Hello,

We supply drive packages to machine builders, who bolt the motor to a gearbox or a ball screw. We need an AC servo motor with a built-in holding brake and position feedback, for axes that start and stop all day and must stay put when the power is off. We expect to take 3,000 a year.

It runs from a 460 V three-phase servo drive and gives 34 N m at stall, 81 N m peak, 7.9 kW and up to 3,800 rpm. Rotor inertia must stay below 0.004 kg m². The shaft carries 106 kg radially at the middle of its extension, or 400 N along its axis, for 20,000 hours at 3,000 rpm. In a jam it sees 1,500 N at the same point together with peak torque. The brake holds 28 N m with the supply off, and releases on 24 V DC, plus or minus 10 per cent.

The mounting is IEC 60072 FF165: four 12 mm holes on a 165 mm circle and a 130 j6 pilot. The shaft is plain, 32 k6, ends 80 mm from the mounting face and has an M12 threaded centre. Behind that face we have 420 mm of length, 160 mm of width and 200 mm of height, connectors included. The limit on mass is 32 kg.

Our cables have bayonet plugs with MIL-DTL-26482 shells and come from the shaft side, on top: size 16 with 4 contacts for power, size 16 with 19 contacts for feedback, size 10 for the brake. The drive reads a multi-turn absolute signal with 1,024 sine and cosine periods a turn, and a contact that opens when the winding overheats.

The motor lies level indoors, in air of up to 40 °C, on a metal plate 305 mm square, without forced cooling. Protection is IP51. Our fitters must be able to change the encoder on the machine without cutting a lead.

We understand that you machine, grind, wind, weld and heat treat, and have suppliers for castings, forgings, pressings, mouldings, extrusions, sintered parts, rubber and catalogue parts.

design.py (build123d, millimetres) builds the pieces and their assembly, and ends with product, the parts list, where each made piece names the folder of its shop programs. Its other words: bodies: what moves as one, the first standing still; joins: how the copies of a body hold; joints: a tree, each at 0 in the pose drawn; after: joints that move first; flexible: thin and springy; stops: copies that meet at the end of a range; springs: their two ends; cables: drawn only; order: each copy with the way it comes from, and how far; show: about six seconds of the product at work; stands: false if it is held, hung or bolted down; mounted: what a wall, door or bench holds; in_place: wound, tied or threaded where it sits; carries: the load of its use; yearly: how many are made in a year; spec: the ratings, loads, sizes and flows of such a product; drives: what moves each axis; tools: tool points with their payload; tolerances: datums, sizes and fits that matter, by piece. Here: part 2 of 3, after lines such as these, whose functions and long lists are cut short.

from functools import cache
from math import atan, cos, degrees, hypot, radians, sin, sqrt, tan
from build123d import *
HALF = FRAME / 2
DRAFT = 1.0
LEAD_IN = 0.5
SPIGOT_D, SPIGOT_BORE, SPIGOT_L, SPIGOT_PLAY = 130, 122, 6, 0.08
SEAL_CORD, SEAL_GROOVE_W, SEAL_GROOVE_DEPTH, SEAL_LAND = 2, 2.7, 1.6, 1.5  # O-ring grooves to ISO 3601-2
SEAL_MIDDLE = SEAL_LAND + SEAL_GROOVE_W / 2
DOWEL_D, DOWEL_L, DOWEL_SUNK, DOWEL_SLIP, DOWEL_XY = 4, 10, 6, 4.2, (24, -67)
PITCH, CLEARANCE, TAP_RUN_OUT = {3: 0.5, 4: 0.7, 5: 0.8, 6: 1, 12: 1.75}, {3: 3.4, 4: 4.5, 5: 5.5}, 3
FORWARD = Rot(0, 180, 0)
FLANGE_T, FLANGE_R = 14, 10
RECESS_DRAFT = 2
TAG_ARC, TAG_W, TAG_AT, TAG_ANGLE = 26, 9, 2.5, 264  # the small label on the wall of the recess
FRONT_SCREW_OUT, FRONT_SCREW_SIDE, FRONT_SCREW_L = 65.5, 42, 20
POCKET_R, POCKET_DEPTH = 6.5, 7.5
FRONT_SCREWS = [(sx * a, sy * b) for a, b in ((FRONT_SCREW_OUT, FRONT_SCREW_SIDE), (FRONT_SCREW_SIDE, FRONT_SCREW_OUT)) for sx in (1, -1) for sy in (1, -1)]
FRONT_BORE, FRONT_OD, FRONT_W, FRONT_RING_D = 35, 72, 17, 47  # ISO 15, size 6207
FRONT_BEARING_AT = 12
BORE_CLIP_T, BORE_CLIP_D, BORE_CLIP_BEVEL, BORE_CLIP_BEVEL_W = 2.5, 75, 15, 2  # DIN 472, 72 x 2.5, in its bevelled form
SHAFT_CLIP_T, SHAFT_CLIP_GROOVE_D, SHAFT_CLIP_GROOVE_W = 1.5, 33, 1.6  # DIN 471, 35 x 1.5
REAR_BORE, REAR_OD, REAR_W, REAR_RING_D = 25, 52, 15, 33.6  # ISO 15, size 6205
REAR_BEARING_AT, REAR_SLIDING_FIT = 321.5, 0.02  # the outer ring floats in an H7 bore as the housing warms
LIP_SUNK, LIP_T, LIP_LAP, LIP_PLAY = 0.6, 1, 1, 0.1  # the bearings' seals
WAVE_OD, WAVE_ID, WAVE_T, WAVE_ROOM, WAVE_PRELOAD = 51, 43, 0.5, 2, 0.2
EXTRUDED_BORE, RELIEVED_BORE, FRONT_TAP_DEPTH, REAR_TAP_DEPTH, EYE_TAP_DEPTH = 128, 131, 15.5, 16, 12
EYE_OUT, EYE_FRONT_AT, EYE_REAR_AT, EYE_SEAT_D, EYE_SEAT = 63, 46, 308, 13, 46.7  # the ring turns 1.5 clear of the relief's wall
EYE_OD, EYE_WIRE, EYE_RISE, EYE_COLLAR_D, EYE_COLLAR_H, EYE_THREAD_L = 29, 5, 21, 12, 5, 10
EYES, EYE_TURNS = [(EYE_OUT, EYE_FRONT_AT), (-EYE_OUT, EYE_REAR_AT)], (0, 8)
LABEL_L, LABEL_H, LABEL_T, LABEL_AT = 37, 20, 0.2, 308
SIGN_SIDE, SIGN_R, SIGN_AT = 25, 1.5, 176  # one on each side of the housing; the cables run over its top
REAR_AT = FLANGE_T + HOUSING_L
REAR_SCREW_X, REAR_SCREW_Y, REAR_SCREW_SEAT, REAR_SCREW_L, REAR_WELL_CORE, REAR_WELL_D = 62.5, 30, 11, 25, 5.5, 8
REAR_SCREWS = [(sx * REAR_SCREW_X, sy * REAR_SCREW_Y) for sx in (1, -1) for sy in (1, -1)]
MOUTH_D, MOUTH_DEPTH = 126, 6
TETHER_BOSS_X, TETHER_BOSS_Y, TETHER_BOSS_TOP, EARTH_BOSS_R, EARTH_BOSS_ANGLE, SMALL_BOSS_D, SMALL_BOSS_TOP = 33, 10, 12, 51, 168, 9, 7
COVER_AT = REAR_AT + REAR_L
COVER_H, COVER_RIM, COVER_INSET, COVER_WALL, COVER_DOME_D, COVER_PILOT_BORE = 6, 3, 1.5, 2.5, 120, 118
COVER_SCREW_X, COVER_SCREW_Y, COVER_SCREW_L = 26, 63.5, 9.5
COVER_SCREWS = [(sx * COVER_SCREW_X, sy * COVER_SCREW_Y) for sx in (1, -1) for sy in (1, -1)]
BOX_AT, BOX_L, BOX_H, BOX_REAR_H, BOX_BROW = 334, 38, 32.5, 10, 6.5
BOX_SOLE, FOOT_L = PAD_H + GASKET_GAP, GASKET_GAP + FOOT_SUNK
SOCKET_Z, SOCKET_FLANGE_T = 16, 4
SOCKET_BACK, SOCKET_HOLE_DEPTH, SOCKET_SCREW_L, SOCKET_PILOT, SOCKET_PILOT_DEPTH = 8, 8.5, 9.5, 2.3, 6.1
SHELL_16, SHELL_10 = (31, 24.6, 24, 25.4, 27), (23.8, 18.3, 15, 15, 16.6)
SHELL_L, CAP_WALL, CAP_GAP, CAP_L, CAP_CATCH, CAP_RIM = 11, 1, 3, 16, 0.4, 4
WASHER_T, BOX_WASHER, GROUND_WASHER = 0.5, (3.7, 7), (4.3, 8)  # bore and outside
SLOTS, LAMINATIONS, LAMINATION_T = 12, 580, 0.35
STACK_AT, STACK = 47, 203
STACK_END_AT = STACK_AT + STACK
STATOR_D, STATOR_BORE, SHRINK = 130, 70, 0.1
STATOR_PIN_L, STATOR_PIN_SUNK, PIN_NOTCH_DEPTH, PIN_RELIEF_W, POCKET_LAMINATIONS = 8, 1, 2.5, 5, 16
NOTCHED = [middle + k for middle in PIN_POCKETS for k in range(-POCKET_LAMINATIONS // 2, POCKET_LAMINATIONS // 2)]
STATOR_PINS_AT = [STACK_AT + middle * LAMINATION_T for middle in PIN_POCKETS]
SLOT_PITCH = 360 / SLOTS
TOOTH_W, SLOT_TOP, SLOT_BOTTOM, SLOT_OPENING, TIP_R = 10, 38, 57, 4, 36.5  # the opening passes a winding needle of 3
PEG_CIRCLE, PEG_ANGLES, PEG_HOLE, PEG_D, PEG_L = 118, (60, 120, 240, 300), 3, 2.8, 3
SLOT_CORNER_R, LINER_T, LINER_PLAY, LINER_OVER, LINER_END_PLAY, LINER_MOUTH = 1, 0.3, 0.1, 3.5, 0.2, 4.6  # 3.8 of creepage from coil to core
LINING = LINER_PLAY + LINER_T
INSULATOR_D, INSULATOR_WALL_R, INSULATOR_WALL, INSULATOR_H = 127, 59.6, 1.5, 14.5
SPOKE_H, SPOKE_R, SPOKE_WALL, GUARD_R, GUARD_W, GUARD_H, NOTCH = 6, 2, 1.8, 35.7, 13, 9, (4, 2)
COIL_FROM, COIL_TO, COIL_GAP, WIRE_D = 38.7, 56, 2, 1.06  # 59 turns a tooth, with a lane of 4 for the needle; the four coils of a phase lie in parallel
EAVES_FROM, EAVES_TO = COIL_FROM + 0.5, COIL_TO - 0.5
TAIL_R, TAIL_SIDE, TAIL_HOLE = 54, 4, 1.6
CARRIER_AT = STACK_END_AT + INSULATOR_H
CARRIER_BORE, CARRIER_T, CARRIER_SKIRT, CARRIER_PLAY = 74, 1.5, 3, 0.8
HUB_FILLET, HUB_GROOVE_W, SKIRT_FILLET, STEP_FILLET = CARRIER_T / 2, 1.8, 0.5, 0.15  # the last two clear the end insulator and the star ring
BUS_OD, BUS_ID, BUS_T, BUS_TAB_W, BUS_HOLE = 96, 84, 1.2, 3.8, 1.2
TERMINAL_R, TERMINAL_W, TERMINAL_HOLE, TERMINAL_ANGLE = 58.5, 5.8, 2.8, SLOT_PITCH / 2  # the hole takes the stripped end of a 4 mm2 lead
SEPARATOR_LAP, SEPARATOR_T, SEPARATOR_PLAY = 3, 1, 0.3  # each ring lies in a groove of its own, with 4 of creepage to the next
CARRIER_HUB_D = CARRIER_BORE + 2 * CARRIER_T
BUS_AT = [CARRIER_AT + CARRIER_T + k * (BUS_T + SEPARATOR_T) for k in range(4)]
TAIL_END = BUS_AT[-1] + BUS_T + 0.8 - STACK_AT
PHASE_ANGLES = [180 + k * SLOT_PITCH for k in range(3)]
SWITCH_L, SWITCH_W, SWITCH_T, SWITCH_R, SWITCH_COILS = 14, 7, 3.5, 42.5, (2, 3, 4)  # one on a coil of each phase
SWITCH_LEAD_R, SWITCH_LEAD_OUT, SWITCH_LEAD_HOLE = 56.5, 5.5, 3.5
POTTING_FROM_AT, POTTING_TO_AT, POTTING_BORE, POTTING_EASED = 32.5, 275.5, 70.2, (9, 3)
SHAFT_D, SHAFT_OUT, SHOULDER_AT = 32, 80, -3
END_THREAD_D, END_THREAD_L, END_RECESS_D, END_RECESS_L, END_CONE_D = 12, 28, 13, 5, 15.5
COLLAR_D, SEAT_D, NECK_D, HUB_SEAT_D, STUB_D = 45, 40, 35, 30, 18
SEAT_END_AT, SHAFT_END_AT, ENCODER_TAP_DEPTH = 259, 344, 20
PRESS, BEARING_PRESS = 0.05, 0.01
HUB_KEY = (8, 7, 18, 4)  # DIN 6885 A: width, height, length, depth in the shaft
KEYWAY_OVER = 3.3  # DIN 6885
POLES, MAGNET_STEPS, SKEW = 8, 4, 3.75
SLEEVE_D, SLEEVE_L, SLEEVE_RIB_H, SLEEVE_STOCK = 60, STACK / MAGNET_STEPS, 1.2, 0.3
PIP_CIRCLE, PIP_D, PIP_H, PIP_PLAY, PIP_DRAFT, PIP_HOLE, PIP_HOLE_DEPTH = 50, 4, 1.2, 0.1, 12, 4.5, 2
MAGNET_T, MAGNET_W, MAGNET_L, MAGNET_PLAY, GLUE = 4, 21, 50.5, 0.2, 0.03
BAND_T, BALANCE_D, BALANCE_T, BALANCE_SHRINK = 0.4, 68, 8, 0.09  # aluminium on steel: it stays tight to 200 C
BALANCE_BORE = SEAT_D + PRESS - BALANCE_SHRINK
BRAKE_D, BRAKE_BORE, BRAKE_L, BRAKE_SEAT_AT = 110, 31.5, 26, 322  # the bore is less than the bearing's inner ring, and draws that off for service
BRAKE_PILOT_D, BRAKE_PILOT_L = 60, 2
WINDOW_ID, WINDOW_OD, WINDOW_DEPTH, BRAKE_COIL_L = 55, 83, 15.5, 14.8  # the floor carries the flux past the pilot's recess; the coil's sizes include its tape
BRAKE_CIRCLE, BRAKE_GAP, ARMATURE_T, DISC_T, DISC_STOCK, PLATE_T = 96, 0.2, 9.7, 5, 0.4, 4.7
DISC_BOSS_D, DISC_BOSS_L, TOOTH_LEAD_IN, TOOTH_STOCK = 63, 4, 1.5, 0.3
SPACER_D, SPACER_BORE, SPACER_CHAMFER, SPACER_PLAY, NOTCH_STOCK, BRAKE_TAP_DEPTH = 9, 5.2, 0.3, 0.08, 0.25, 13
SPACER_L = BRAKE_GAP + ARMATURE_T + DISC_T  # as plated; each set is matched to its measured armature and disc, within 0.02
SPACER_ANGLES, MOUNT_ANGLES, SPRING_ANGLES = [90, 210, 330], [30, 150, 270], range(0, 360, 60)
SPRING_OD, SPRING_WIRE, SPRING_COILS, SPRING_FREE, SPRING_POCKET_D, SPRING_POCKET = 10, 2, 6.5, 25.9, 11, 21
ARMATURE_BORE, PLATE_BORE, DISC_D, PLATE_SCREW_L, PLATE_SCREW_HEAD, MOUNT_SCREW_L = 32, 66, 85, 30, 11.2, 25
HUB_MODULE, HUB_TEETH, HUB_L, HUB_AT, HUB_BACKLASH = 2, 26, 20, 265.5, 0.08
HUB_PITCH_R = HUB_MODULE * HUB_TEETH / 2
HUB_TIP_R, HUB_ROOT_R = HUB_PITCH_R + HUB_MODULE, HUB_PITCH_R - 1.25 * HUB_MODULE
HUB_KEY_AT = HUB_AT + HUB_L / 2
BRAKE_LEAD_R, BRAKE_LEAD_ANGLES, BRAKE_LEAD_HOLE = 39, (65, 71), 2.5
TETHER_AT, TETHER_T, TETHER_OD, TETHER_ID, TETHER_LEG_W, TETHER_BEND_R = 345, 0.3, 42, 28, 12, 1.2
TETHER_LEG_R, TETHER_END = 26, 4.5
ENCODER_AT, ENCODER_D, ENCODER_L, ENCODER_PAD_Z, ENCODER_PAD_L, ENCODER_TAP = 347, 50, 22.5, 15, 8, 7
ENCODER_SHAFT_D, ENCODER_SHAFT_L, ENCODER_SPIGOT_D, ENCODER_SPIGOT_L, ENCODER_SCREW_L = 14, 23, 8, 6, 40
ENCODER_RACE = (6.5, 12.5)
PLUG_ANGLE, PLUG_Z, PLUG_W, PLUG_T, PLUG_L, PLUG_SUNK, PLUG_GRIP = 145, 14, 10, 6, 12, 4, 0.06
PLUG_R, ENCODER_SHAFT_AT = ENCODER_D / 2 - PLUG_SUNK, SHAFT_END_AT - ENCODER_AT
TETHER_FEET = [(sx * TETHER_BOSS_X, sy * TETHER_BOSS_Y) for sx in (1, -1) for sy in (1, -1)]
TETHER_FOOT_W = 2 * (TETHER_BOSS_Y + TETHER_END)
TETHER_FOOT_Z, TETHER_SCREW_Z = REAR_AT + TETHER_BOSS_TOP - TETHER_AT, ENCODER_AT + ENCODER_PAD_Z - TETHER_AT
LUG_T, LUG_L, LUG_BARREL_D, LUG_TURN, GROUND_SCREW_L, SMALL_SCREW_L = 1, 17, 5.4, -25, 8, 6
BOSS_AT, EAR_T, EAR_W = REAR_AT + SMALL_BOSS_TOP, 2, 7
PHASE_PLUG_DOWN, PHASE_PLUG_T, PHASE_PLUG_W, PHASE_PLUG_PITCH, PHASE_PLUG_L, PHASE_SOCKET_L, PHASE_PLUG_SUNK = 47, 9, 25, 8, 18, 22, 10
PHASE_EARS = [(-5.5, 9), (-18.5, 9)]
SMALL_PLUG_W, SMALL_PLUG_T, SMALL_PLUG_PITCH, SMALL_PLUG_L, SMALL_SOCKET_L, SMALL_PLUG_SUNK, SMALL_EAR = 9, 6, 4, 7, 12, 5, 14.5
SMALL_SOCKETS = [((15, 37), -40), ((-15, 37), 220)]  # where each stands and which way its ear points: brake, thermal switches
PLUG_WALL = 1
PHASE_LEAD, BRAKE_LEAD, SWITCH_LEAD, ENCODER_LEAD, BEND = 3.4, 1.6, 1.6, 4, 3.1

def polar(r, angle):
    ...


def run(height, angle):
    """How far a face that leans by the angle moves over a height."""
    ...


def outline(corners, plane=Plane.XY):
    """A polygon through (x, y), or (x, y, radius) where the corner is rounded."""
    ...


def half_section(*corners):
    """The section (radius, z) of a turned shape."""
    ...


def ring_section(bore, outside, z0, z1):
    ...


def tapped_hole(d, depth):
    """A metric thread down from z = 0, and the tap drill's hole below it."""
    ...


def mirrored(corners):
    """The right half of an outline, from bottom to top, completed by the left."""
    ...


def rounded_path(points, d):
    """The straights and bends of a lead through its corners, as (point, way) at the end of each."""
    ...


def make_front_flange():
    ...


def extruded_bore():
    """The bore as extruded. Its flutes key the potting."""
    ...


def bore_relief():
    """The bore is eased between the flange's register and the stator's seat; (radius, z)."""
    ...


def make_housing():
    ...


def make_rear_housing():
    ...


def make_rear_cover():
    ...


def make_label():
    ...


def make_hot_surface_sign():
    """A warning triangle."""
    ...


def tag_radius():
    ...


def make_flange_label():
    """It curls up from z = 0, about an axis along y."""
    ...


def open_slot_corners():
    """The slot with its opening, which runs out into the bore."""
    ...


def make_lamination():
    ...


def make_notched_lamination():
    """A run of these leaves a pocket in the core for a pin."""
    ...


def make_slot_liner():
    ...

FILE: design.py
@cache
def make_end_insulator():
    slot, wall, lean = outline(open_slot_corners()), INSULATOR_WALL_R, run(INSULATOR_H, 0.6)
    guard = outline([(GUARD_R, -GUARD_W / 2), (GUARD_R + 1, -GUARD_W / 2), (SLOT_TOP, 0.2 - TOOTH_W / 2), (SLOT_TOP, TOOTH_W / 2 - 0.2), (GUARD_R + 1, GUARD_W / 2),
                     (GUARD_R, GUARD_W / 2)])
    eaves = LINER_OVER + LINER_END_PLAY
    spoke = outline(mirrored([(TOOTH_W / 2, 0), (TOOTH_W / 2, SPOKE_H, SPOKE_R)]), Plane.YZ.offset(SLOT_TOP - 0.5))
    roof = outline(mirrored([(TOOTH_W / 2 + LINING, eaves), (TOOTH_W / 2 + LINING, SPOKE_H, SPOKE_R)]), Plane.YZ.offset(EAVES_FROM))
    with BuildPart() as insulator:
        with BuildSketch():
            Circle(INSULATOR_D / 2)
            Circle(GUARD_R - 0.2, mode=Mode.SUBTRACT)
            with PolarLocations(0, SLOTS, SLOT_PITCH / 2):
                add(slot, mode=Mode.SUBTRACT)
        extrude(amount=INSULATOR_WALL)
        revolve(half_section((wall, 0), (wall + INSULATOR_WALL, 0), (wall + INSULATOR_WALL - lean, INSULATOR_H), (wall + lean, INSULATOR_H)), Axis.Z)
        # A hollow spoke and a guard on each tooth; the spoke's roof laps over the ends of the liners, and keeps them from slipping
        tooth = [extrude(spoke, wall - SLOT_TOP + 1, dir=(1, 0, 0), mode=Mode.PRIVATE), extrude(roof, EAVES_TO - EAVES_FROM, dir=(1, 0, 0), mode=Mode.PRIVATE),
                 extrude(guard, GUARD_H, taper=1, mode=Mode.PRIVATE)]
        for feature in tooth:
            with PolarLocations(0, SLOTS):
                add(feature)
        with BuildSketch():
            with PolarLocations((SLOT_TOP + 1 + SLOT_BOTTOM) / 2, SLOTS):
                RectangleRounded(SLOT_BOTTOM - SLOT_TOP - 1, TOOTH_W - 2 * SPOKE_WALL, 1)
        extrude(amount=SPOKE_H - SPOKE_WALL, taper=1, mode=Mode.SUBTRACT)
        with BuildSketch():
            with Locations(*[polar(PEG_CIRCLE / 2, angle) for angle in PEG_ANGLES]):
                Circle(PEG_D / 2)
        extrude(amount=-PEG_L, taper=1)
        # The notch clocks the wiring carrier
        with Locations((0, wall, INSULATOR_H)):
            Box(NOTCH[0], 5, 2 * NOTCH[1], mode=Mode.SUBTRACT)
    return insulator.part


def coil_build(u):
    """How thick the turns lie at a distance along the tooth: they build up toward the yoke, where the slot is wider."""
    a = radians(SLOT_PITCH / 2)
    return u * tan(a) - COIL_GAP / cos(a) - TOOTH_W / 2 - LINING


@cache
def coil_envelope():
    """The wound tooth."""
    sections = []
    for u in (COIL_FROM, COIL_TO):
        build = coil_build(u)
        half = TOOTH_W / 2 + LINING + build
        sections.append(outline(mirrored([(half, -SPOKE_H - build, SPOKE_R + build), (half, STACK + SPOKE_H + build, SPOKE_R + build)]), Plane.YZ.offset(u)))
    with BuildPart() as envelope:
        loft(sections, ruled=True)
    return envelope.part


@cache
def make_coil():
    with BuildPart() as coil:
        add(coil_envelope())
        with BuildSketch(Plane.YZ):
            with Locations((0, STACK / 2)):
                RectangleRounded(TOOTH_W + 2 * LINING, STACK + 2 * SPOKE_H, SPOKE_R)
        extrude(amount=STATOR_D, mode=Mode.SUBTRACT)
        # Start and finish stand up to the phase ring and the star ring
        with BuildSketch(Plane.XY.offset(TAIL_END)):
            with Locations((TAIL_R, TAIL_SIDE), (TAIL_R, -TAIL_SIDE)):
                Circle(WIRE_D / 2)
        extrude(amount=STACK + SPOKE_H + 1 - TAIL_END)
    return coil.part


def switch_places():
    """Each thermal switch lies across the sloping end of its coil; z = 0 is the front of the stack."""
    seat = Pos(SWITCH_R, 0, STACK + SPOKE_H + coil_build(SWITCH_R)) * Rot(0, -SLOT_PITCH / 2, 0) * Pos(0, 0, GLUE)
    return [Rot(0, 0, k * SLOT_PITCH) * seat for k in SWITCH_COILS]


def switch_ways():
    """The corners of the two links between the switches, and of the two leads up to the face of the potting."""
    places = switch_places()

    def beside(place, y):
        return (place * Pos(0, y, SWITCH_T / 2)).position

    middle = hypot(*tuple(beside(places[0], 0))[:2]) * tan(radians(SLOT_PITCH / 2))
    ways = [[beside(a, SWITCH_L / 2), beside(a, middle), beside(b, -SWITCH_L / 2)] for a, b in zip(places, places[1:])]
    for place, side in ((places[0], -1), (places[-1], 1)):
        corner = beside(place, side * (SWITCH_L / 2 + SWITCH_LEAD_OUT))
        out = Vector(corner.X, corner.Y).normalized() * SWITCH_LEAD_R
        ways.append([beside(place, side * SWITCH_L / 2), corner, out + Vector(0, 0, corner.Z), out + Vector(0, 0, POTTING_TO_AT - STACK_AT)])
    return ways


def lead_channel(points, d):
    """The room that a lead takes up in the resin."""
    through = rounded_path(points, d)
    with BuildPart() as channel:
        with BuildLine() as path:
            for k, ((a, way), (b, _)) in enumerate(zip(through, through[1:])):
                TangentArc(a, b, tangent=way) if k % 2 else Line(a, b)
        with BuildSketch(Plane(through[0][0], z_dir=through[0][1])):
            Circle(d / 2 + 0.1)
        sweep(path=path.wire())
    return channel.part


@cache
def make_wiring_carrier():
    skirt, bore, hub, seat = INSULATOR_WALL_R + INSULATOR_WALL + CARRIER_PLAY / 2, CARRIER_BORE / 2, CARRIER_HUB_D / 2, (BUS_ID - SEPARATOR_PLAY) / 2
    top = BUS_AT[-1] + BUS_T - CARRIER_AT
    with BuildPart() as carrier:
        # Skirt, floor, the step that centres the star ring, and the hub that centres the separators; the hub's round root lies in a groove, under the first of them
        revolve(half_section((bore, 0, HUB_FILLET + CARRIER_T), (skirt, 0, SKIRT_FILLET), (skirt + 0.1, -CARRIER_SKIRT), (skirt + CARRIER_T - 0.1, -CARRIER_SKIRT),
                             (skirt + CARRIER_T, 0), (skirt + CARRIER_T - 0.05, CARRIER_T), (seat, CARRIER_T, STEP_FILLET), (seat, CARRIER_T + BUS_T),
                             (hub + HUB_GROOVE_W, CARRIER_T + BUS_T), (hub + HUB_GROOVE_W - 0.1, CARRIER_T, HUB_FILLET), (hub, CARRIER_T, HUB_FILLET), (hub - 0.1, top),
                             (bore + 0.15, top)), Axis.Z)
        with Locations((0, skirt - 0.5, 0)):
            Box(NOTCH[0] - 0.2, 2, NOTCH[1] - 0.2, align=(Align.CENTER, Align.CENTER, Align.MAX))
        # Holes for the coil ends and the switches' leads
        with BuildSketch():
            with PolarLocations(TAIL_R, SLOTS):
                with Locations((0, TAIL_SIDE), (0, -TAIL_SIDE)):
                    Circle(TAIL_HOLE / 2)
            with Locations(*[(way[-1].X, way[-1].Y) for way in switch_ways()[2:]]):
                Circle(SWITCH_LEAD_HOLE / 2)
        extrude(amount=CARRIER_T, mode=Mode.SUBTRACT)
    return carrier.part


@cache
def bus_ring(tabs, side, terminal):
    """A flat copper ring with a tab for each coil end that it takes."""
    reach = TAIL_R - BUS_OD / 2 + 3
    with BuildPart() as ring:
        with BuildSketch():
            Circle(BUS_OD / 2)
            Circle(BUS_ID / 2, mode=Mode.SUBTRACT)
            with PolarLocations(0, tabs):
                with Locations((TAIL_R - reach / 2, side * TAIL_SIDE)):
                    SlotCenterToCenter(reach, BUS_TAB_W)
                with Locations((TAIL_R, side * TAIL_SIDE)):
                    Circle(BUS_HOLE / 2, mode=Mode.SUBTRACT)
            if terminal:
                with PolarLocations((TERMINAL_R + BUS_OD / 2 - 2) / 2, 1, TERMINAL_ANGLE):
                    SlotCenterToCenter(TERMINAL_R - BUS_OD / 2 + 2, TERMINAL_W)
                with Locations(polar(TERMINAL_R, TERMINAL_ANGLE)):
                    Circle(TERMINAL_HOLE / 2, mode=Mode.SUBTRACT)
        extrude(amount=BUS_T)
    return ring.part


def make_phase_ring():
    return bus_ring(SLOTS // 3, 1, True)


def make_star_ring():
    return bus_ring(SLOTS, -1, False)


@cache
def make_ring_separator():
    """A tray for one ring: its step centres the ring and carries the next tray."""
    bore, seat, rim = (CARRIER_HUB_D + SEPARATOR_PLAY) / 2, (BUS_ID - SEPARATOR_PLAY) / 2, BUS_OD / 2 + SEPARATOR_LAP
    with BuildPart() as separator:
        revolve(half_section((bore, 0), (rim, 0), (rim, SEPARATOR_T), (seat, SEPARATOR_T), (seat, SEPARATOR_T + BUS_T), (bore, SEPARATOR_T + BUS_T)), Axis.Z)
    return separator.part


@cache
def make_thermal_switch():
    with BuildPart() as switch:
        with BuildSketch():
            RectangleRounded(SWITCH_W, SWITCH_L, 1)
        extrude(amount=SWITCH_T)
    return switch.part


@cache
def make_potting():
    """Epoxy round both end windings and the rings, and in the needle's lane of each slot; z = 0 is the front of the stack."""
    front, rear, bore = POTTING_FROM_AT - STACK_AT, POTTING_TO_AT - STACK_AT, POTTING_BORE / 2
    lane = outline(mirrored([(COIL_GAP - 0.2, bore), (COIL_GAP - 0.2, SLOT_BOTTOM + 0.8)]), Plane.XY.offset(-INSULATOR_WALL).rotated((0, 0, -90)))
    with BuildPart() as potting:
        wall = [(r, z + FLANGE_T - STACK_AT) for r, z in bore_relief()[2:]]
        revolve(half_section((bore, front + POTTING_EASED[1]), (bore + POTTING_EASED[0], front), (RELIEVED_BORE / 2, front), *wall, (bore, -INSULATOR_WALL)), Axis.Z)
        with BuildSketch(Plane.XY.offset(rear)):
            add(extruded_bore())
            Circle(bore, mode=Mode.SUBTRACT)
        extrude(amount=STACK + INSULATOR_WALL - rear)
        filling = extrude(lane, STACK + 2 * INSULATOR_WALL, dir=(0, 0, 1), mode=Mode.PRIVATE)
        with PolarLocations(0, SLOTS, SLOT_PITCH / 2):
            add(filling)
        with PolarLocations(0, SLOTS):
            add(coil_envelope(), mode=Mode.SUBTRACT)
            with Locations((SLOT_BOTTOM, 0, STACK / 2)):
                Box(3, TOOTH_W - SPOKE_WALL, STACK + 2 * SPOKE_H - SPOKE_WALL, mode=Mode.SUBTRACT)
        with Locations(Rot(0, 180, 0), Pos(0, 0, STACK)):
            add(make_end_insulator(), mode=Mode.SUBTRACT)
        with Locations((0, 0, -LINER_OVER)):
            with PolarLocations(0, SLOTS, SLOT_PITCH / 2):
                add(make_slot_liner(), mode=Mode.SUBTRACT)
        add([place * make_thermal_switch() for place in switch_places()], mode=Mode.SUBTRACT)
        # The carrier with its rings and separators, the coil ends, and the ways of the leads
        add(Pos(0, 0, CARRIER_AT - STACK_AT) * make_wiring_carrier(), mode=Mode.SUBTRACT)
        revolve(ring_section(CARRIER_HUB_D - 1, BUS_ID + 1, BUS_AT[0] - STACK_AT, BUS_AT[-1] + BUS_T - STACK_AT), Axis.Z, mode=Mode.SUBTRACT)
        add([Pos(0, 0, z + BUS_T - STACK_AT) * make_ring_separator() for z in BUS_AT[:-1]], mode=Mode.SUBTRACT)
        add([Pos(0, 0, BUS_AT[0] - STACK_AT) * make_star_ring(), *[Pos(0, 0, z - STACK_AT) * Rot(0, 0, a) * make_phase_ring() for z, a in zip(BUS_AT[1:], PHASE_ANGLES)]],
            mode=Mode.SUBTRACT)
        with BuildSketch(Plane.XY.offset(TAIL_END)):
            with PolarLocations(TAIL_R, SLOTS):
                with Locations((0, TAIL_SIDE), (0, -TAIL_SIDE)):
                    Circle(TAIL_HOLE / 2 + 0.05)
        extrude(amount=STACK + SPOKE_H + 1 - TAIL_END, mode=Mode.SUBTRACT)
        for z, angle in zip(BUS_AT[1:], PHASE_ANGLES):
            with Locations((*polar(TERMINAL_R, angle + TERMINAL_ANGLE), rear)):
                Hole(PHASE_LEAD / 2 + 0.1, POTTING_TO_AT - z)
        add([lead_channel(way, SWITCH_LEAD) for way in switch_ways()], mode=Mode.SUBTRACT)
    return potting.part


# ---------------------------------------------------------------- Rotor


def shaft_steps():
    """Each diameter of the shaft, and the station where it ends."""
    return [(SHAFT_D + BEARING_PRESS, SHOULDER_AT), (FRONT_BORE + BEARING_PRESS, FRONT_BEARING_AT + FRONT_W), (COLLAR_D, STACK_AT - BALANCE_T), (SEAT_D + PRESS, SEAT_END_AT),
            (NECK_D, HUB_AT), (HUB_SEAT_D + PRESS, REAR_BEARING_AT), (REAR_BORE + BEARING_PRESS, REAR_BEARING_AT + REAR_W + 1), (STUB_D, SHAFT_END_AT)]


def shaft_corners():
    """The shaft's outside as (radius, z), with a lead-in on every step."""
    corners, start, before = [], -SHAFT_OUT, 0
    steps = shaft_steps()
    for (d, end), (after, _) in zip(steps, [*steps[1:], (0, 0)]):
        r = d / 2
        corners += [(r - LEAD_IN, start), (r, start + LEAD_IN)] if d > before else [(r, start)]
        corners += [(r, end - LEAD_IN), (r - LEAD_IN, end)] if d > after else [(r, end)]
        start, before = end, d
    return corners


@cache
def make_shaft():
    front, cone = -SHAFT_OUT, (END_CONE_D - END_RECESS_D) / 2 / tan(radians(30))
    with BuildPart() as shaft:
        revolve(half_section((0, front), *shaft_corners(), (0, SHAFT_END_AT)), Axis.Z)
        revolve(ring_section(SHAFT_CLIP_GROOVE_D, COLLAR_D, FRONT_BEARING_AT - SHAFT_CLIP_GROOVE_W, FRONT_BEARING_AT), Axis.Z, mode=Mode.SUBTRACT)
        # Threaded centre
        revolve(half_section((0, front), (END_CONE_D / 2, front), (END_RECESS_D / 2, front + cone), (END_RECESS_D / 2, front + END_RECESS_L), (0, front + END_RECESS_L)),
                Axis.Z, mode=Mode.SUBTRACT)
        with Locations(Pos(0, 0, front) * FORWARD):
            add(tapped_hole(END_THREAD_D, END_THREAD_L), mode=Mode.SUBTRACT)
        # Seat and thread for the encoder
        with Locations((0, 0, SHAFT_END_AT)):
            CounterSinkHole(ENCODER_SPIGOT_D / 2, ENCODER_SPIGOT_D / 2 + 1, ENCODER_SPIGOT_L + 1, 60)
            Hole(ENCODER_SPIGOT_D / 2 - 0.1, ENCODER_SPIGOT_L + 1.5)
            add(tapped_hole(4, ENCODER_TAP_DEPTH), mode=Mode.SUBTRACT)
        # Keyway for the brake hub
        width, height, length, depth = HUB_KEY
        with BuildSketch(Plane((HUB_SEAT_D / 2 - depth, 0, HUB_KEY_AT), x_dir=(0, 0, 1), z_dir=(1, 0, 0))):
            SlotOverall(length, width)
        extrude(amount=height, mode=Mode.SUBTRACT)
    return shaft.part


def bush_section(bore, outside, length, lead_in=LEAD_IN, nose=None):
    a, b, c, n = bore / 2, outside / 2, lead_in, nose or lead_in
    return half_section((a + c, 0), (b - c, 0), (b, c), (b, length - n), (b - n, length), (a + c, length), (a, length - c), (a, c))


def keyway(d, key):
    """A hub's keyway to DIN 6885, along x."""
    return outline([(0, -key[0] / 2), (d / 2 + KEYWAY_OVER, -key[0] / 2), (d / 2 + KEYWAY_OVER, key[0] / 2), (0, key[0] / 2)])


@cache
def sleeve_outline():
    """Eight seats for the magnets, with a rib between each two."""
    with BuildSketch() as shape:
        Circle(SLEEVE_D / 2 + SLEEVE_RIB_H)
        with PolarLocations(SLEEVE_D / 2, POLES):
            Rectangle(8, MAGNET_W + MAGNET_PLAY, mode=Mode.SUBTRACT)
        Circle(SLEEVE_D / 2)
    return shape.sketch


@cache
def rotor_sleeve_compact():
    """Its two pips enter the dimples of the next sleeve, and turn that by one step of the skew."""
    with BuildPart() as compact:
        with BuildSketch():
            add(sleeve_outline())
            Circle(SEAT_D / 2 - SLEEVE_STOCK, mode=Mode.SUBTRACT)
        extrude(amount=SLEEVE_L)
        with BuildSketch(Plane.XY.offset(SLEEVE_L)):
            with PolarLocations(PIP_CIRCLE / 2, 2, SKEW):
                Circle(PIP_D / 2)
        extrude(amount=PIP_H, taper=PIP_DRAFT)
        with BuildSketch():
            with PolarLocations(PIP_CIRCLE / 2, 2):
                Circle((PIP_D + PIP_PLAY) / 2)
        extrude(amount=PIP_H + 0.3, taper=PIP_DRAFT, mode=Mode.SUBTRACT)
    return compact.part


@cache
def make_rotor_sleeve():
    r = SEAT_D / 2
    with BuildPart() as sleeve:
        add(rotor_sleeve_compact())
        revolve(half_section((0, 0), (r + 2 * LEAD_IN, 0), (r, 2 * LEAD_IN), (r, SLEEVE_L), (0, SLEEVE_L)), Axis.Z, mode=Mode.SUBTRACT)
    return sleeve.part


@cache
def make_balance_ring():
    """Its two blind holes clear the last sleeve's pips. The holes that balance each rotor go into its other face: one of 8 x 7 takes out 26 g mm."""
    with BuildPart() as ring:
        revolve(bush_section(BALANCE_BORE, BALANCE_D, BALANCE_T), Axis.Z)
        with BuildSketch():
            with PolarLocations(PIP_CIRCLE / 2, 2):
                Circle(PIP_HOLE / 2)
        extrude(amount=PIP_HOLE_DEPTH, mode=Mode.SUBTRACT)
    return ring.part


@cache
def make_magnet():
    with BuildPart() as magnet:
        with BuildSketch():
            Circle(SLEEVE_D / 2 + MAGNET_T)
            Circle(SLEEVE_D / 2 + GLUE, mode=Mode.SUBTRACT)
            Rectangle(SLEEVE_D, MAGNET_W, align=(Align.MIN, Align.CENTER), mode=Mode.INTERSECT)
        extrude(amount=MAGNET_L / 2, both=True)
    return magnet.part


@cache
def make_rotor_band():
    bore = SLEEVE_D + 2 * (MAGNET_T + GLUE)
    with BuildPart() as band:
        revolve(ring_section(bore, bore + 2 * BAND_T, 0, STACK), Axis.Z)
    return band.part


@cache
def parallel_key(width, height, length, depth):
    """DIN 6885 form A; it lies along z and stands on x = 0."""
    with BuildPart() as key:
        with BuildSketch(Plane((0, 0, 0), x_dir=(0, 0, 1), z_dir=(1, 0, 0))):
            SlotOverall(length, width)
        extrude(amount=height)
    return key.part


@cache
def inner_ring(bore, ring, width):
    """The inner ring, stepped at both ends for the lips of the seals."""
    step = LIP_SUNK + LIP_T + LIP_PLAY
    with BuildPart() as inner:
        revolve(bush_section(bore, ring, width, 0.3), Axis.Z)
        revolve(ring_section(ring, ring + 2 * LIP_LAP, step, width - step), Axis.Z)
    return inner.part


@cache
def outer_ring(ring, outside, width):
    """The outer ring with its two seals, which lie a little below its faces."""
    a, seal, b = ring / 2 + 2 * LIP_PLAY, outside * 0.43, outside / 2
    side = [(a + LIP_LAP, LIP_SUNK + LIP_T), (a, LIP_SUNK + LIP_T), (a, LIP_SUNK), (seal, LIP_SUNK), (seal, 0), (b - 0.3, 0), (b, 0.3)]
    with BuildPart() as outer:
        revolve(half_section(*side, *[(r, width - z) for r, z in side[::-1]]), Axis.Z)
    return outer.part


@cache
def make_bore_circlip():
    """Its bevel wedges on the groove's flank as it springs open, and clamps the outer ring against its shoulder."""
    r = BORE_CLIP_D / 2
    with BuildPart() as clip:
        with BuildSketch():
            Circle(r)
            with Locations((0, -1.5)):
                Circle(r - 4.9, mode=Mode.SUBTRACT)
            with Locations((5, 4.5 - r), (-5, 4.5 - r)):
                Circle(3.6)
                Circle(1.5, mode=Mode.SUBTRACT)
            with Locations((0, -r)):
                Rectangle(3.5, 20, mode=Mode.SUBTRACT)
        extrude(amount=BORE_CLIP_T)
        revolve(half_section((r - BORE_CLIP_BEVEL_W, 0), (r + 1, 0), (r + 1, run(BORE_CLIP_BEVEL_W + 1, BORE_CLIP_BEVEL))), Axis.Z, mode=Mode.SUBTRACT)
    return clip.part


@cache
def make_shaft_circlip():
    r = SHAFT_CLIP_GROOVE_D / 2
    with BuildPart() as clip:
        with BuildSketch():
            with Locations((0, -0.8)):
                Circle(r + 3.1)
            with Locations((3.8, r + 2.6), (-3.8, r + 2.6)):
                Circle(2.8)
                Circle(1.25, mode=Mode.SUBTRACT)
            Circle(r, mode=Mode.SUBTRACT)
            with Locations((0, r)):
                Rectangle(2.5, 14, mode=Mode.SUBTRACT)
        extrude(amount=SHAFT_CLIP_T)
    return clip.part


@cache
def make_wave_spring():
    """Four waves, a little higher than their room."""
    rise, steps = WAVE_ROOM + WAVE_PRELOAD - WAVE_T, 8
    strips = [outline([(WAVE_ID / 2, z), (WAVE_OD / 2, z), (WAVE_OD / 2, z + WAVE_T), (WAVE_ID / 2, z + WAVE_T)], Plane.XZ.rotated((0, 0, 90 * k / steps)))
              for k in range(steps + 1) for z in [rise * (1 - cos(radians(360 * k / steps))) / 2]]
    with BuildPart() as spring:
        wave = loft(strips, ruled=True, mode=Mode.PRIVATE)
        with PolarLocations(0, 4):
            add(wave)
    return spring.part


@cache
def o_ring(bore):
    with BuildPart() as ring:
        Torus((bore + SEAL_CORD) / 2, SEAL_CORD / 2)
    return ring.part


@cache
def make_dowel(length=DOWEL_L):
    with BuildPart() as dowel:
        Cylinder(DOWEL_D / 2, length, align=(Align.CENTER, Align.CENTER, Align.MIN))
        chamfer(dowel.edges().filter_by(GeomType.CIRCLE), 0.4)
    return dowel.part


# ---------------------------------------------------------------- Brake


def on_brake_circle(angles):
    return [polar(BRAKE_CIRCLE / 2, a) for a in angles]


@cache
def make_brake_body():
    """The magnet pot; z = 0 is its pole face."""
    a, b, pilot, c = BRAKE_BORE / 2, BRAKE_D / 2, BRAKE_PILOT_D / 2, LEAD_IN
    with BuildPart() as body:
        revolve(half_section((a, 0), (b - c, 0), (b, c), (b, BRAKE_L - c), (b - c, BRAKE_L), (pilot + c, BRAKE_L), (pilot, BRAKE_L - c), (pilot, BRAKE_L - BRAKE_PILOT_L),
                             (a, BRAKE_L - BRAKE_PILOT_L)), Axis.Z)
        revolve(ring_section(WINDOW_ID, WINDOW_OD, 0, WINDOW_DEPTH), Axis.Z, mode=Mode.SUBTRACT)
        for points, d, depth in ((on_brake_circle(SPRING_ANGLES), SPRING_POCKET_D, SPRING_POCKET), ([polar(BRAKE_LEAD_R, a) for a in BRAKE_LEAD_ANGLES], BRAKE_LEAD_HOLE, BRAKE_L)):
            with BuildSketch():
                with Locations(*points):
                    Circle(d / 2)
            extrude(amount=depth, mode=Mode.SUBTRACT)
        with Locations(*[Pos(x, y) * FORWARD for x, y in on_brake_circle(SPACER_ANGLES)], *[Pos(x, y, BRAKE_L) for x, y in on_brake_circle(MOUNT_ANGLES)]):
            add(tapped_hole(5, BRAKE_TAP_DEPTH), mode=Mode.SUBTRACT)
    return body.part


@cache
def make_brake_coil():
    with BuildPart() as coil:
        revolve(ring_section(WINDOW_ID + 0.6, WINDOW_OD - 0.6, 0, BRAKE_COIL_L), Axis.Z)
    return coil.part


@cache
def make_brake_potting():
    with BuildPart() as potting:
        revolve(ring_section(WINDOW_ID, WINDOW_OD, 0.3, WINDOW_DEPTH), Axis.Z)
        add(Pos(0, 0, WINDOW_DEPTH - BRAKE_COIL_L) * make_brake_coil(), mode=Mode.SUBTRACT)
    return potting.part


@cache
def make_brake_spring():
    with BuildPart() as spring:
        revolve(ring_section(SPRING_OD - 2 * SPRING_WIRE, SPRING_OD, 0, SPRING_POCKET + BRAKE_GAP), Axis.Z)
    return spring.part


@cache
def make_brake_spacer():
    r, c = SPACER_D / 2, SPACER_CHAMFER
    with BuildPart() as spacer:
        revolve(half_section((SPACER_BORE / 2, 0), (r - c, 0), (r, c), (r, SPACER_L - c), (r - c, SPACER_L), (SPACER_BORE / 2, SPACER_L)), Axis.Z)
    return spacer.part


@cache
def armature_blank():
    """A ring with a notch for each spacer."""
    with BuildPart() as plate:
        with BuildSketch() as shape:
            Circle(BRAKE_D / 2)
            with PolarLocations(BRAKE_CIRCLE / 2 + 10, 3, SPACER_ANGLES[0]):
                SlotCenterToCenter(20, SPACER_D - 2 * NOTCH_STOCK, mode=Mode.SUBTRACT)
            fillet([v for v in shape.vertices() if hypot(v.X, v.Y) > BRAKE_D / 2 - 0.1 and abs(v.Y) > 1], 1.5)
            Circle(ARMATURE_BORE / 2, mode=Mode.SUBTRACT)
        extrude(amount=ARMATURE_T)
    return plate.part


@cache
def make_armature():
    with BuildPart() as armature:
        add(armature_blank())
        with BuildSketch():
            with PolarLocations(BRAKE_CIRCLE / 2 + 10, 3, SPACER_ANGLES[0]):
                SlotCenterToCenter(20 + 2 * NOTCH_STOCK, SPACER_D + SPACER_PLAY)
        extrude(amount=ARMATURE_T, mode=Mode.SUBTRACT)
    return armature.part


@cache
def fixed_plate_blank():
    with BuildPart() as plate:
        with BuildSketch():
            Circle(BRAKE_D / 2)
            Circle(PLATE_BORE / 2, mode=Mode.SUBTRACT)
        extrude(amount=PLATE_T)
    return plate.part


@cache
def make_fixed_plate():
    with BuildPart() as plate:
        add(fixed_plate_blank())
        with Locations(*[Pos(x, y) * FORWARD for x, y in on_brake_circle(SPACER_ANGLES)]):
            CounterSinkHole(CLEARANCE[5] / 2, PLATE_SCREW_HEAD / 2, PLATE_T, 90)
    return plate.part


def flank_angle(r):
    """Half the angle that a hub tooth takes up at radius r: an involute of 20 degrees."""
    base = HUB_PITCH_R * cos(radians(20))
    involute = lambda at_r: (roll := sqrt(max(at_r / base, 1) ** 2 - 1)) - atan(roll)
    return 90 / HUB_TEETH + degrees(involute(HUB_PITCH_R) - involute(r) - HUB_BACKLASH / 2 / HUB_PITCH_R)

@cache
def make_brake_hub():
    radii = [HUB_PITCH_R * cos(radians(20)), HUB_PITCH_R, HUB_TIP_R]
    flank = [polar(r, flank_angle(r)) for r in radii]
    foot = polar(HUB_ROOT_R - 0.5, flank_angle(HUB_ROOT_R) + 0.4)
    with BuildSketch() as tooth:
        with BuildLine():
            for side in (1, -1):
                ThreePointArc(*[(x, side * y) for x, y in flank])
            Line(flank[2], (flank[2][0], -flank[2][1]))
            Polyline(flank[0], foot, (foot[0], -foot[1]), (flank[0][0], -flank[0][1]))
        make_face()
    with BuildPart() as hub:
        with BuildSketch():
            Circle(HUB_ROOT_R)
            with PolarLocations(0, HUB_TEETH):
                add(tooth.sketch)
        extrude(amount=HUB_L)
        revolve(bush_section(HUB_SEAT_D, 2 * HUB_TIP_R + 0.02, HUB_L, nose=TOOTH_LEAD_IN), Axis.Z, mode=Mode.INTERSECT)
        extrude(keyway(HUB_SEAT_D, HUB_KEY), HUB_L, mode=Mode.SUBTRACT)
    return hub.part


def disc_teeth():
    """The disc's toothed bore: straight flanks that meet the hub's at the pitch circle."""
    half = HUB_PITCH_R * radians(90 / HUB_TEETH)
    lean = tan(radians(20 - 90 / HUB_TEETH))
    gap = [(HUB_PITCH_R + out, half - out * lean) for out in (-0.8 * HUB_MODULE, 1.2 * HUB_MODULE)]
    gap = [*[(x, -y) for x, y in gap], *gap[::-1]]
    return [(x * c - y * s, x * s + y * c) for k in range(HUB_TEETH) for c, s in [polar(1, 360 * k / HUB_TEETH)] for x, y in gap]


def disc_lead_in():
    """The cone at the front of the disc's teeth; (radius, z)."""
    tips = HUB_PITCH_R - 0.8 * HUB_MODULE
    return [(tips + TOOTH_LEAD_IN, -DISC_BOSS_L), (tips - 1, TOOTH_LEAD_IN + 1 - DISC_BOSS_L)]


@cache
def friction_disc_moulding():
    low, high, boss = -DISC_STOCK, DISC_T + DISC_STOCK, DISC_BOSS_D / 2
    bore = HUB_PITCH_R - 0.8 * HUB_MODULE - TOOTH_STOCK
    with BuildPart() as moulding:
        revolve(half_section((bore - run(high + DISC_BOSS_L, DRAFT), high), (bore, -DISC_BOSS_L), (boss - run(DISC_BOSS_L, 2), -DISC_BOSS_L), (boss, low),
                             (DISC_D / 2 - run(high - low, DRAFT), low), (DISC_D / 2, high)), Axis.Z)
    return moulding.part


@cache
def make_friction_disc():
    """Faced on both sides, since its thickness sets the air gap; its teeth are broached. The springs press it flat on the fixed plate, at 0.6 N/mm2."""
    mouth, end = disc_lead_in()
    with BuildPart() as disc:
        add(friction_disc_moulding())
        split(bisect_by=Plane.XY.offset(DISC_T), keep=Keep.BOTTOM)
        revolve(ring_section(DISC_BOSS_D + 1, DISC_D + 2, -DISC_BOSS_L, 0), Axis.Z, mode=Mode.SUBTRACT)
        revolve(half_section((0, mouth[1]), mouth, end, (0, end[1])), Axis.Z, mode=Mode.SUBTRACT)
        extrude(outline(disc_teeth()), DISC_T + DISC_BOSS_L, both=True, mode=Mode.SUBTRACT)
    return disc.part


# ---------------------------------------------------------------- Encoder


def on_encoder_pads(out=0):
    """The two pads that the tether is screwed to; z points out of each."""
    return [Plane((0, side * (TETHER_LEG_R + out), ENCODER_PAD_Z), x_dir=(1, 0, 0), z_dir=(0, side, 0)).location for side in (1, -1)]


@cache
def make_encoder():
    bore, r, (race_from, race_to) = ENCODER_SHAFT_D / 2 + 0.05, ENCODER_D / 2, ENCODER_RACE
    with BuildPart() as can:
        revolve(half_section((bore, 0), (r, 0), (r, ENCODER_L, 2), (r / 2, ENCODER_L), (bore, ENCODER_L - 3), (bore, race_to + 0.05), (bore + 3, race_to + 0.05),
                             (bore + 3, race_from - 0.05), (bore, race_from - 0.05)), Axis.Z)
        with Locations(*on_encoder_pads()):
            Box(TETHER_LEG_W, ENCODER_PAD_L, 3, align=(Align.CENTER, Align.CENTER, Align.MAX))
            Hole(3 / 2, ENCODER_TAP + 0.5)
        add(Rot(0, 0, PLUG_ANGLE) * Pos(PLUG_R, 0, PLUG_Z) * plug_body(PLUG_GRIP), mode=Mode.SUBTRACT)
    return can.part


@cache
def make_encoder_shaft():
    r, spigot, (race_from, race_to) = ENCODER_SHAFT_D / 2, ENCODER_SPIGOT_D / 2 - 0.015, (z - ENCODER_SHAFT_AT for z in ENCODER_RACE)
    with BuildPart() as shaft:
        revolve(half_section((2.15, -ENCODER_SPIGOT_L), (spigot - 0.4, -ENCODER_SPIGOT_L), (spigot, 0.4 - ENCODER_SPIGOT_L), (spigot, 0), (r, 0), (r, race_from),
                             (r + 3, race_from), (r + 3, race_to), (r, race_to), (r, ENCODER_SHAFT_L), (2.15, ENCODER_SHAFT_L)), Axis.Z)
    return shaft.part


@cache
def plug_body(less):
    """It points along x, and a rib keys it; its socket is a little less wide and high."""
    with BuildPart() as plug:
        Box(PLUG_L, PLUG_W - less, PLUG_T - less, align=(Align.MIN, Align.CENTER, Align.CENTER))
        with Locations((0, PLUG_W / 4, PLUG_T / 2)):
            Box(PLUG_L - 2, 1.5, 2, align=(Align.MIN, Align.CENTER, Align.CENTER))
    return plug.part


def make_encoder_plug():
    return plug_body(0)


@cache
def tether_ring(across, up):
    """The flat ring of the tether, with two arms that reach so far across and two so far up and down."""
    with BuildSketch() as shape:
        Circle(TETHER_OD / 2)
        Rectangle(2 * across, TETHER_FOOT_W)
        Rectangle(TETHER_LEG_W, 2 * up)
        fillet([v for v in shape.vertices() if abs(hypot(v.X, v.Y) - TETHER_OD / 2) < 0.1], 2)
        Circle(TETHER_ID / 2, mode=Mode.SUBTRACT)
    return shape.sketch


@cache
def make_encoder_tether():
    """A cross coupling of spring strip. Two legs stand on the housing and give sideways, two hold the encoder and give up and down,
    and the ring gives along the axis. The standing legs are short and wide, with two screws in each foot, so that the encoder is held stiffly about the axis."""
    t, inner, outer, r = TETHER_T, TETHER_BEND_R, TETHER_BEND_R + TETHER_T, TETHER_LEG_R
    root, foot, toe, top = r - inner, TETHER_FOOT_Z, TETHER_BOSS_X + TETHER_END, TETHER_SCREW_Z + TETHER_END
    standing = [(root - 1, 0), (r + t, 0, outer), (r + t, foot, inner), (toe, foot), (toe, foot + t), (r, foot + t, outer), (r, t, inner), (root - 1, t)]
    holding = [(root - 1, 0), (r + t, 0, outer), (r + t, top), (r, top), (r, t, inner), (root - 1, t)]
    with BuildPart() as tether:
        extrude(tether_ring(root, root), t)
        for corners, width, first in ((standing, TETHER_FOOT_W, 0), (holding, TETHER_LEG_W, 90)):
            leg = extrude(outline(corners, Plane.XZ), width / 2, both=True, mode=Mode.PRIVATE)
            with PolarLocations(0, 2, first):
                add(leg)
        with Locations(*[(x, y, foot + t) for x, y in TETHER_FEET], *[Pos(0, 0, ENCODER_AT - TETHER_AT) * pad for pad in on_encoder_pads(t)]):
            Hole(CLEARANCE[3] / 2, 2 * t)
    return tether.part


@cache
def make_ground_lug():
    with BuildPart() as lug:
        with BuildSketch():
            Circle(4.5)
            Rectangle(5, LUG_L - 5, align=(Align.CENTER, Align.MIN))
            Circle(4.3 / 2, mode=Mode.SUBTRACT)
        extrude(amount=LUG_T)
        with Locations((0, LUG_L - 4, LUG_BARREL_D / 2)):
            Cylinder(LUG_BARREL_D / 2, 8, rotation=(90, 0, 0))
    return lug.part


# ---------------------------------------------------------------- Plugs


@cache
def plug_nose(width, thickness, length, less):
    """It points down from z = 0, and a cut corner keys it; its socket is a little less wide and thick."""
    w, t, key = width / 2 - PLUG_WALL - less / 2, thickness / 2 - PLUG_WALL - less / 2, 1.5
    with BuildPart() as nose:
        extrude(outline([(-w, -t), (w, -t), (w, t - key), (w - key, t), (-w, t)]), -length)
    return nose.part


@cache
def keyed_plug(width, thickness, length, sunk):
    with BuildPart() as plug:
        with BuildSketch():
            RectangleRounded(width, thickness, 1)
        extrude(amount=length)
        add(plug_nose(width, thickness, sunk, 0))
    return plug.part


def make_phase_plug():
    return keyed_plug(PHASE_PLUG_W, PHASE_PLUG_T, PHASE_PLUG_L, PHASE_PLUG_SUNK)


def make_small_plug():
    return keyed_plug(SMALL_PLUG_W, SMALL_PLUG_T, SMALL_PLUG_L, SMALL_PLUG_SUNK)


PHASE_MOUTH = Plane((0, 0, PHASE_PLUG_W / 2), x_dir=(0, 0, 1), z_dir=(1, 0, 0)).location


@cache
def make_phase_socket():
    """It stands on its edge on z = 0, with its mouth toward x."""
    with BuildPart() as socket:
        with Locations(PHASE_MOUTH):
            Box(PHASE_PLUG_W, PHASE_PLUG_T, PHASE_SOCKET_L, align=(Align.CENTER, Align.CENTER, Align.MAX))
            add(plug_nose(PHASE_PLUG_W, PHASE_PLUG_T, PHASE_PLUG_SUNK, PLUG_GRIP), mode=Mode.SUBTRACT)
        with BuildSketch():
            with Locations(*PHASE_EARS):
                Circle(EAR_W / 2)
                Rectangle(EAR_W, PHASE_EARS[0][1] - PHASE_PLUG_T / 2, align=(Align.CENTER, Align.MAX))
                Circle(3.2 / 2, mode=Mode.SUBTRACT)
        extrude(amount=EAR_T)
    return socket.part


@cache
def make_small_socket():
    """It stands upright in the web's window, with its ear on z = 0."""
    with BuildPart() as socket:
        with BuildSketch(Plane.XY.offset(EAR_T)):
            RectangleRounded(SMALL_PLUG_W, SMALL_PLUG_T, 1)
        extrude(amount=-SMALL_SOCKET_L)
        with BuildSketch():
            with Locations((SMALL_EAR / 2, 0)):
                SlotCenterToCenter(SMALL_EAR, SMALL_PLUG_T)
            with Locations((SMALL_EAR, 0)):
                Circle(3.2 / 2, mode=Mode.SUBTRACT)
        extrude(amount=EAR_T)
        add(Pos(0, 0, EAR_T) * plug_nose(SMALL_PLUG_W, SMALL_PLUG_T, SMALL_PLUG_SUNK, PLUG_GRIP), mode=Mode.SUBTRACT)
    return socket.part


# ---------------------------------------------------------------- Fittings


@cache
def make_lifting_eye():
    with BuildPart() as eye:
        revolve(half_section((0, -EYE_THREAD_L), (2.4, -EYE_THREAD_L), (3, 0.6 - EYE_THREAD_L), (3, 0), (EYE_COLLAR_D / 2, 0), (EYE_COLLAR_D / 2, 2.5, 1),
                             (3.5, EYE_COLLAR_H, 1), (2.4, EYE_COLLAR_H + 3), (0, EYE_COLLAR_H + 3)), Axis.Z)
        with Locations(Pos(0, 0, EYE_RISE) * Rot(90, 0, 0)):
            Torus((EYE_OD - EYE_WIRE) / 2, EYE_WIRE / 2)
    return eye.part


@cache
def receptacle(shell, contacts, pin_d):
    """A flanged bayonet receptacle; its mouth points along z from the panel."""
    flange, spacing, hole, d, pins = shell
    mouth = SOCKET_FLANGE_T + SHELL_L
    with BuildPart() as socket:
        with BuildSketch():
            RectangleRounded(flange, flange, 3)
            with GridLocations(spacing, spacing, 2, 2):
                Circle(3.2 / 2, mode=Mode.SUBTRACT)
        extrude(amount=SOCKET_FLANGE_T)
        revolve(half_section((0, -SOCKET_BACK), (hole / 2 - 0.6, -SOCKET_BACK), (hole / 2 - 0.1, 0.5 - SOCKET_BACK), (hole / 2 - 0.1, 0), (d / 2, SOCKET_FLANGE_T),
                             (d / 2, mouth), (d / 2 - 1.2, mouth), (d / 2 - 1.2, SOCKET_FLANGE_T + 3), (0, SOCKET_FLANGE_T + 3)), Axis.Z)
        with Locations((0, 0, mouth - 2.5)):
            with PolarLocations(pins / 2 - 0.85, 3, 90):
                Cylinder(0.9, 1.6, rotation=(0, 90, 0))
        with BuildSketch(Plane.XY.offset(SOCKET_FLANGE_T + 3)):
            with Locations(*contacts):
                Circle(pin_d / 2)
        extrude(amount=7)
    return socket.part


# Contacts
POWER_PINS = tuple(polar(5.5, a) for a in range(45, 360, 90))
BRAKE_PINS = tuple(polar(3.2, a) for a in range(0, 360, 90))
FEEDBACK_PINS = ((0, 0), *(polar(4.3, a) for a in range(0, 360, 60)), *(polar(8.4, a) for a in range(0, 360, 30)))


def make_power_receptacle():
    return receptacle(SHELL_16, POWER_PINS, 3.6)


def make_feedback_receptacle():
    return receptacle(SHELL_16, FEEDBACK_PINS, 1.6)


def make_brake_receptacle():
    return receptacle(SHELL_10, BRAKE_PINS, 1.6)


@cache
def dust_cap(shell):
    """Its rim stretches over the three bayonet pins, and catches behind them."""
    r, grip, rim = shell[4] / 2, shell[4] / 2 - CAP_CATCH, CAP_L - shell[4] / 10
    with BuildPart() as cap:
        revolve(half_section((r, CAP_RIM + 0.7), (grip, CAP_RIM), (grip, 1), (r, 0), (r + CAP_WALL, 0), (r + CAP_WALL, rim, r / 2.4 + CAP_WALL), (r / 3, CAP_L, r * 1.5), (0, CAP_L),
                             (0, CAP_L - CAP_WALL), (r / 3, CAP_L - CAP_WALL, r * 1.5), (r, rim - CAP_WALL, r / 2.4)), Axis.Z)
    return cap.part


def make_large_dust_cap():
    return dust_cap(SHELL_16)


def make_small_dust_cap():
    return dust_cap(SHELL_10)


@cache
def washer(bore, outside):
    with BuildPart() as ring:
        revolve(ring_section(bore, outside, 0, WASHER_T), Axis.Z)
    return ring.part


@cache
def socket_screw(d, length):
    """ISO 4762."""
    head, key = {3: (5.5, 2.5), 4: (7, 3), 5: (8.5, 4)}[d]
    with BuildPart() as screw:
        revolve(half_section((0, -length), (0.38 * d, -length), (d / 2, 0.12 * d - length), (d / 2, 0), (head / 2, 0), (head / 2, 0.9 * d), (0.45 * head, d), (0, d)), Axis.Z)
        with BuildSketch(Plane.XY.offset(d)):
            RegularPolygon(key / 2, 6, major_radius=False)
        extrude(amount=-0.55 * d, mode=Mode.SUBTRACT)
    return screw.part


@cache
def countersunk_screw(length):
    """ISO 10642, M5."""
    head, r = PLATE_SCREW_HEAD / 2, 2.5
    with BuildPart() as screw:
        revolve(half_section((0, -length), (r - 0.5, -length), (r, 0.5 - length), (r, r - head), (head, 0), (0, 0)), Axis.Z)
        with BuildSketch():
            RegularPolygon(3 / 2, 6, major_radius=False)
        extrude(amount=-2.2, mode=Mode.SUBTRACT)
    return screw.part


@cache
def pan_screw(d, length, tapping=True):
    """Pan head with a cross recess: ISO 7049 with a point, ISO 7045 without."""
    head, height = 1.88 * d, 0.82 * d
    tip = [(0.1 * d, -length), (d / 2, 0.8 * d - length)] if tapping else [(0.38 * d, -length), (d / 2, 0.12 * d - length)]
    with BuildPart() as screw:
        revolve(half_section((0, -length), *tip, (d / 2, 0), (head / 2, 0), (head / 2, height, 0.55 * height), (0, height)), Axis.Z)
        with BuildSketch(Plane.XY.offset(height)):
            Rectangle(d, d / 4)
            Rectangle(d / 4, d)
        extrude(amount=-height / 2, mode=Mode.SUBTRACT)
    return screw.part


# ---------------------------------------------------------------- Places


def at(station, angle=0, r=0):
    """A place on the motor's axis, or r beside it, turned by the angle."""
    return Location(Plane((station, 0, HALF), x_dir=(0, 1, 0), z_dir=(1, 0, 0))) * Rot(0, 0, angle) * Pos(r, 0, 0)


BOX = Pos(BOX_AT, 0, HALF + BOX_SOLE)


def on_panel(y, z=SOCKET_Z, out=0):
    return BOX * Location(Plane((-out, y, z), x_dir=(0, -1, 0), z_dir=(-1, 0, 0)))


SLEEVE_ANGLES = [SKEW * (step - (MAGNET_STEPS - 1) / 2) for step in range(MAGNET_STEPS)]
MAGNET_PLACES = [(STACK_AT + (step + 0.5) * SLEEVE_L, 360 * pole / POLES + angle) for step, angle in enumerate(SLEEVE_ANGLES) for pole in range(POLES)]
PHASE_SOCKET = at(BOSS_AT) * Pos(0, -PHASE_PLUG_DOWN)
BRAKE_SOCKET, SWITCH_SOCKET = (at(BOSS_AT) * Pos(*place) * Rot(0, 0, angle) for place, angle in SMALL_SOCKETS)
LUG = at(BOSS_AT) * Pos(*polar(EARTH_BOSS_R, EARTH_BOSS_ANGLE)) * Rot(0, 0, LUG_TURN)

if __name__ == "__main__":
    assembly = Compound(children=[
        at(FLANGE_T) * make_housing(),  # Housing-1
        at(0) * make_front_flange(),  # Front flange-1
        at(REAR_AT) * make_rear_housing(),  # Rear housing-1
        at(COVER_AT) * make_rear_cover(),  # Rear cover-1
        *[at(station) * o_ring(SPIGOT_D - 2 * SEAL_CORD) for station in (FLANGE_T + SEAL_MIDDLE, REAR_AT - SEAL_MIDDLE)],  # Body O-ring
        at(COVER_AT - SEAL_MIDDLE) * o_ring(MOUTH_D - 2 * SEAL_CORD),  # Cover O-ring-1
        *[at(station) * Pos(*DOWEL_XY) * make_dowel() for station in (FLANGE_T + DOWEL_SUNK - DOWEL_L, REAR_AT - DOWEL_SUNK)],  # Dowel
        *[at(POCKET_DEPTH) * Pos(x, y) * FORWARD * socket_screw(5, FRONT_SCREW_L) for x, y in FRONT_SCREWS],  # Flange screw
        *[at(REAR_AT + REAR_SCREW_SEAT) * Pos(x, y) * socket_screw(4, REAR_SCREW_L) for x, y in REAR_SCREWS],  # Rear housing screw
        *[at(COVER_AT + COVER_RIM) * Pos(x, y) * pan_screw(3.5, COVER_SCREW_L) for x, y in COVER_SCREWS],  # Cover screw
        *[Pos(station, y, HALF + EYE_SEAT) * Rot(0, 0, turn) * make_lifting_eye() for (y, station), turn in zip(EYES, EYE_TURNS)],  # Lifting eye
        Pos(LABEL_AT, -HALF, HALF) * Rot(90, 0, 0) * make_label(),  # Label-1
        *[Pos(SIGN_AT, 0, HALF) * Rot(0, 0, turn) * Pos(0, -HALF, 0) * Rot(90, 0, 0) * make_hot_surface_sign() for turn in (0, 180)],  # Hot surface sign
        at(TAG_AT, TAG_ANGLE + 90) * Pos(0, -tag_radius()) * Rot(-90 - RECESS_DRAFT, 0, 0) * make_flange_label(),  # Flange label-1
        *[at(STACK_AT + k * LAMINATION_T) * make_lamination() for k in range(LAMINATIONS) if k not in NOTCHED],  # Lamination
        *[at(STACK_AT + k * LAMINATION_T) * make_notched_lamination() for k in NOTCHED],  # Notched lamination
        *[Pos(station, 0, STATOR_PIN_SUNK) * make_dowel(STATOR_PIN_L) for station in STATOR_PINS_AT],  # Stator pin
        *[at(STACK_AT - LINER_OVER, (k + 0.5) * SLOT_PITCH) * make_slot_liner() for k in range(SLOTS)],  # Slot liner
        at(STACK_AT) * FORWARD * make_end_insulator(),  # End insulator-1
        at(STACK_END_AT) * make_end_insulator(),  # End insulator-2
        *[at(STACK_AT, k * SLOT_PITCH) * make_coil() for k in range(SLOTS)],  # Coil
        at(CARRIER_AT) * make_wiring_carrier(),  # Wiring carrier-1
        *[at(STACK_AT) * place * make_thermal_switch() for place in switch_places()],  # Thermal switch
        at(BUS_AT[0]) * make_star_ring(),  # Star ring-1
        *[at(station, angle) * make_phase_ring() for station, angle in zip(BUS_AT[1:], PHASE_ANGLES)],  # Phase ring
        *[at(station + BUS_T) * make_ring_separator() for station in BUS_AT[:-1]],  # Ring separator
        at(STACK_AT) * make_potting(),  # Potting-1
        at(0, 90) * make_shaft(),  # Shaft-1
        *[at(STACK_AT + k * SLEEVE_L, angle) * make_rotor_sleeve() for k, angle in enumerate(SLEEVE_ANGLES)],  # Rotor sleeve
        at(STACK_AT) * FORWARD * make_balance_ring(),  # Balance ring-1
        at(STACK_END_AT, SLEEVE_ANGLES[-1] + SKEW) * make_balance_ring(),  # Balance ring-2
        *[at(station, angle) * make_magnet() for station, angle in MAGNET_PLACES],  # Magnet
        at(STACK_AT) * make_rotor_band(),  # Rotor band-1
        at(FRONT_BEARING_AT) * inner_ring(FRONT_BORE, FRONT_RING_D, FRONT_W),  # Front bearing inner ring-1
        at(FRONT_BEARING_AT) * outer_ring(FRONT_RING_D, FRONT_OD, FRONT_W),  # Front bearing outer ring-1
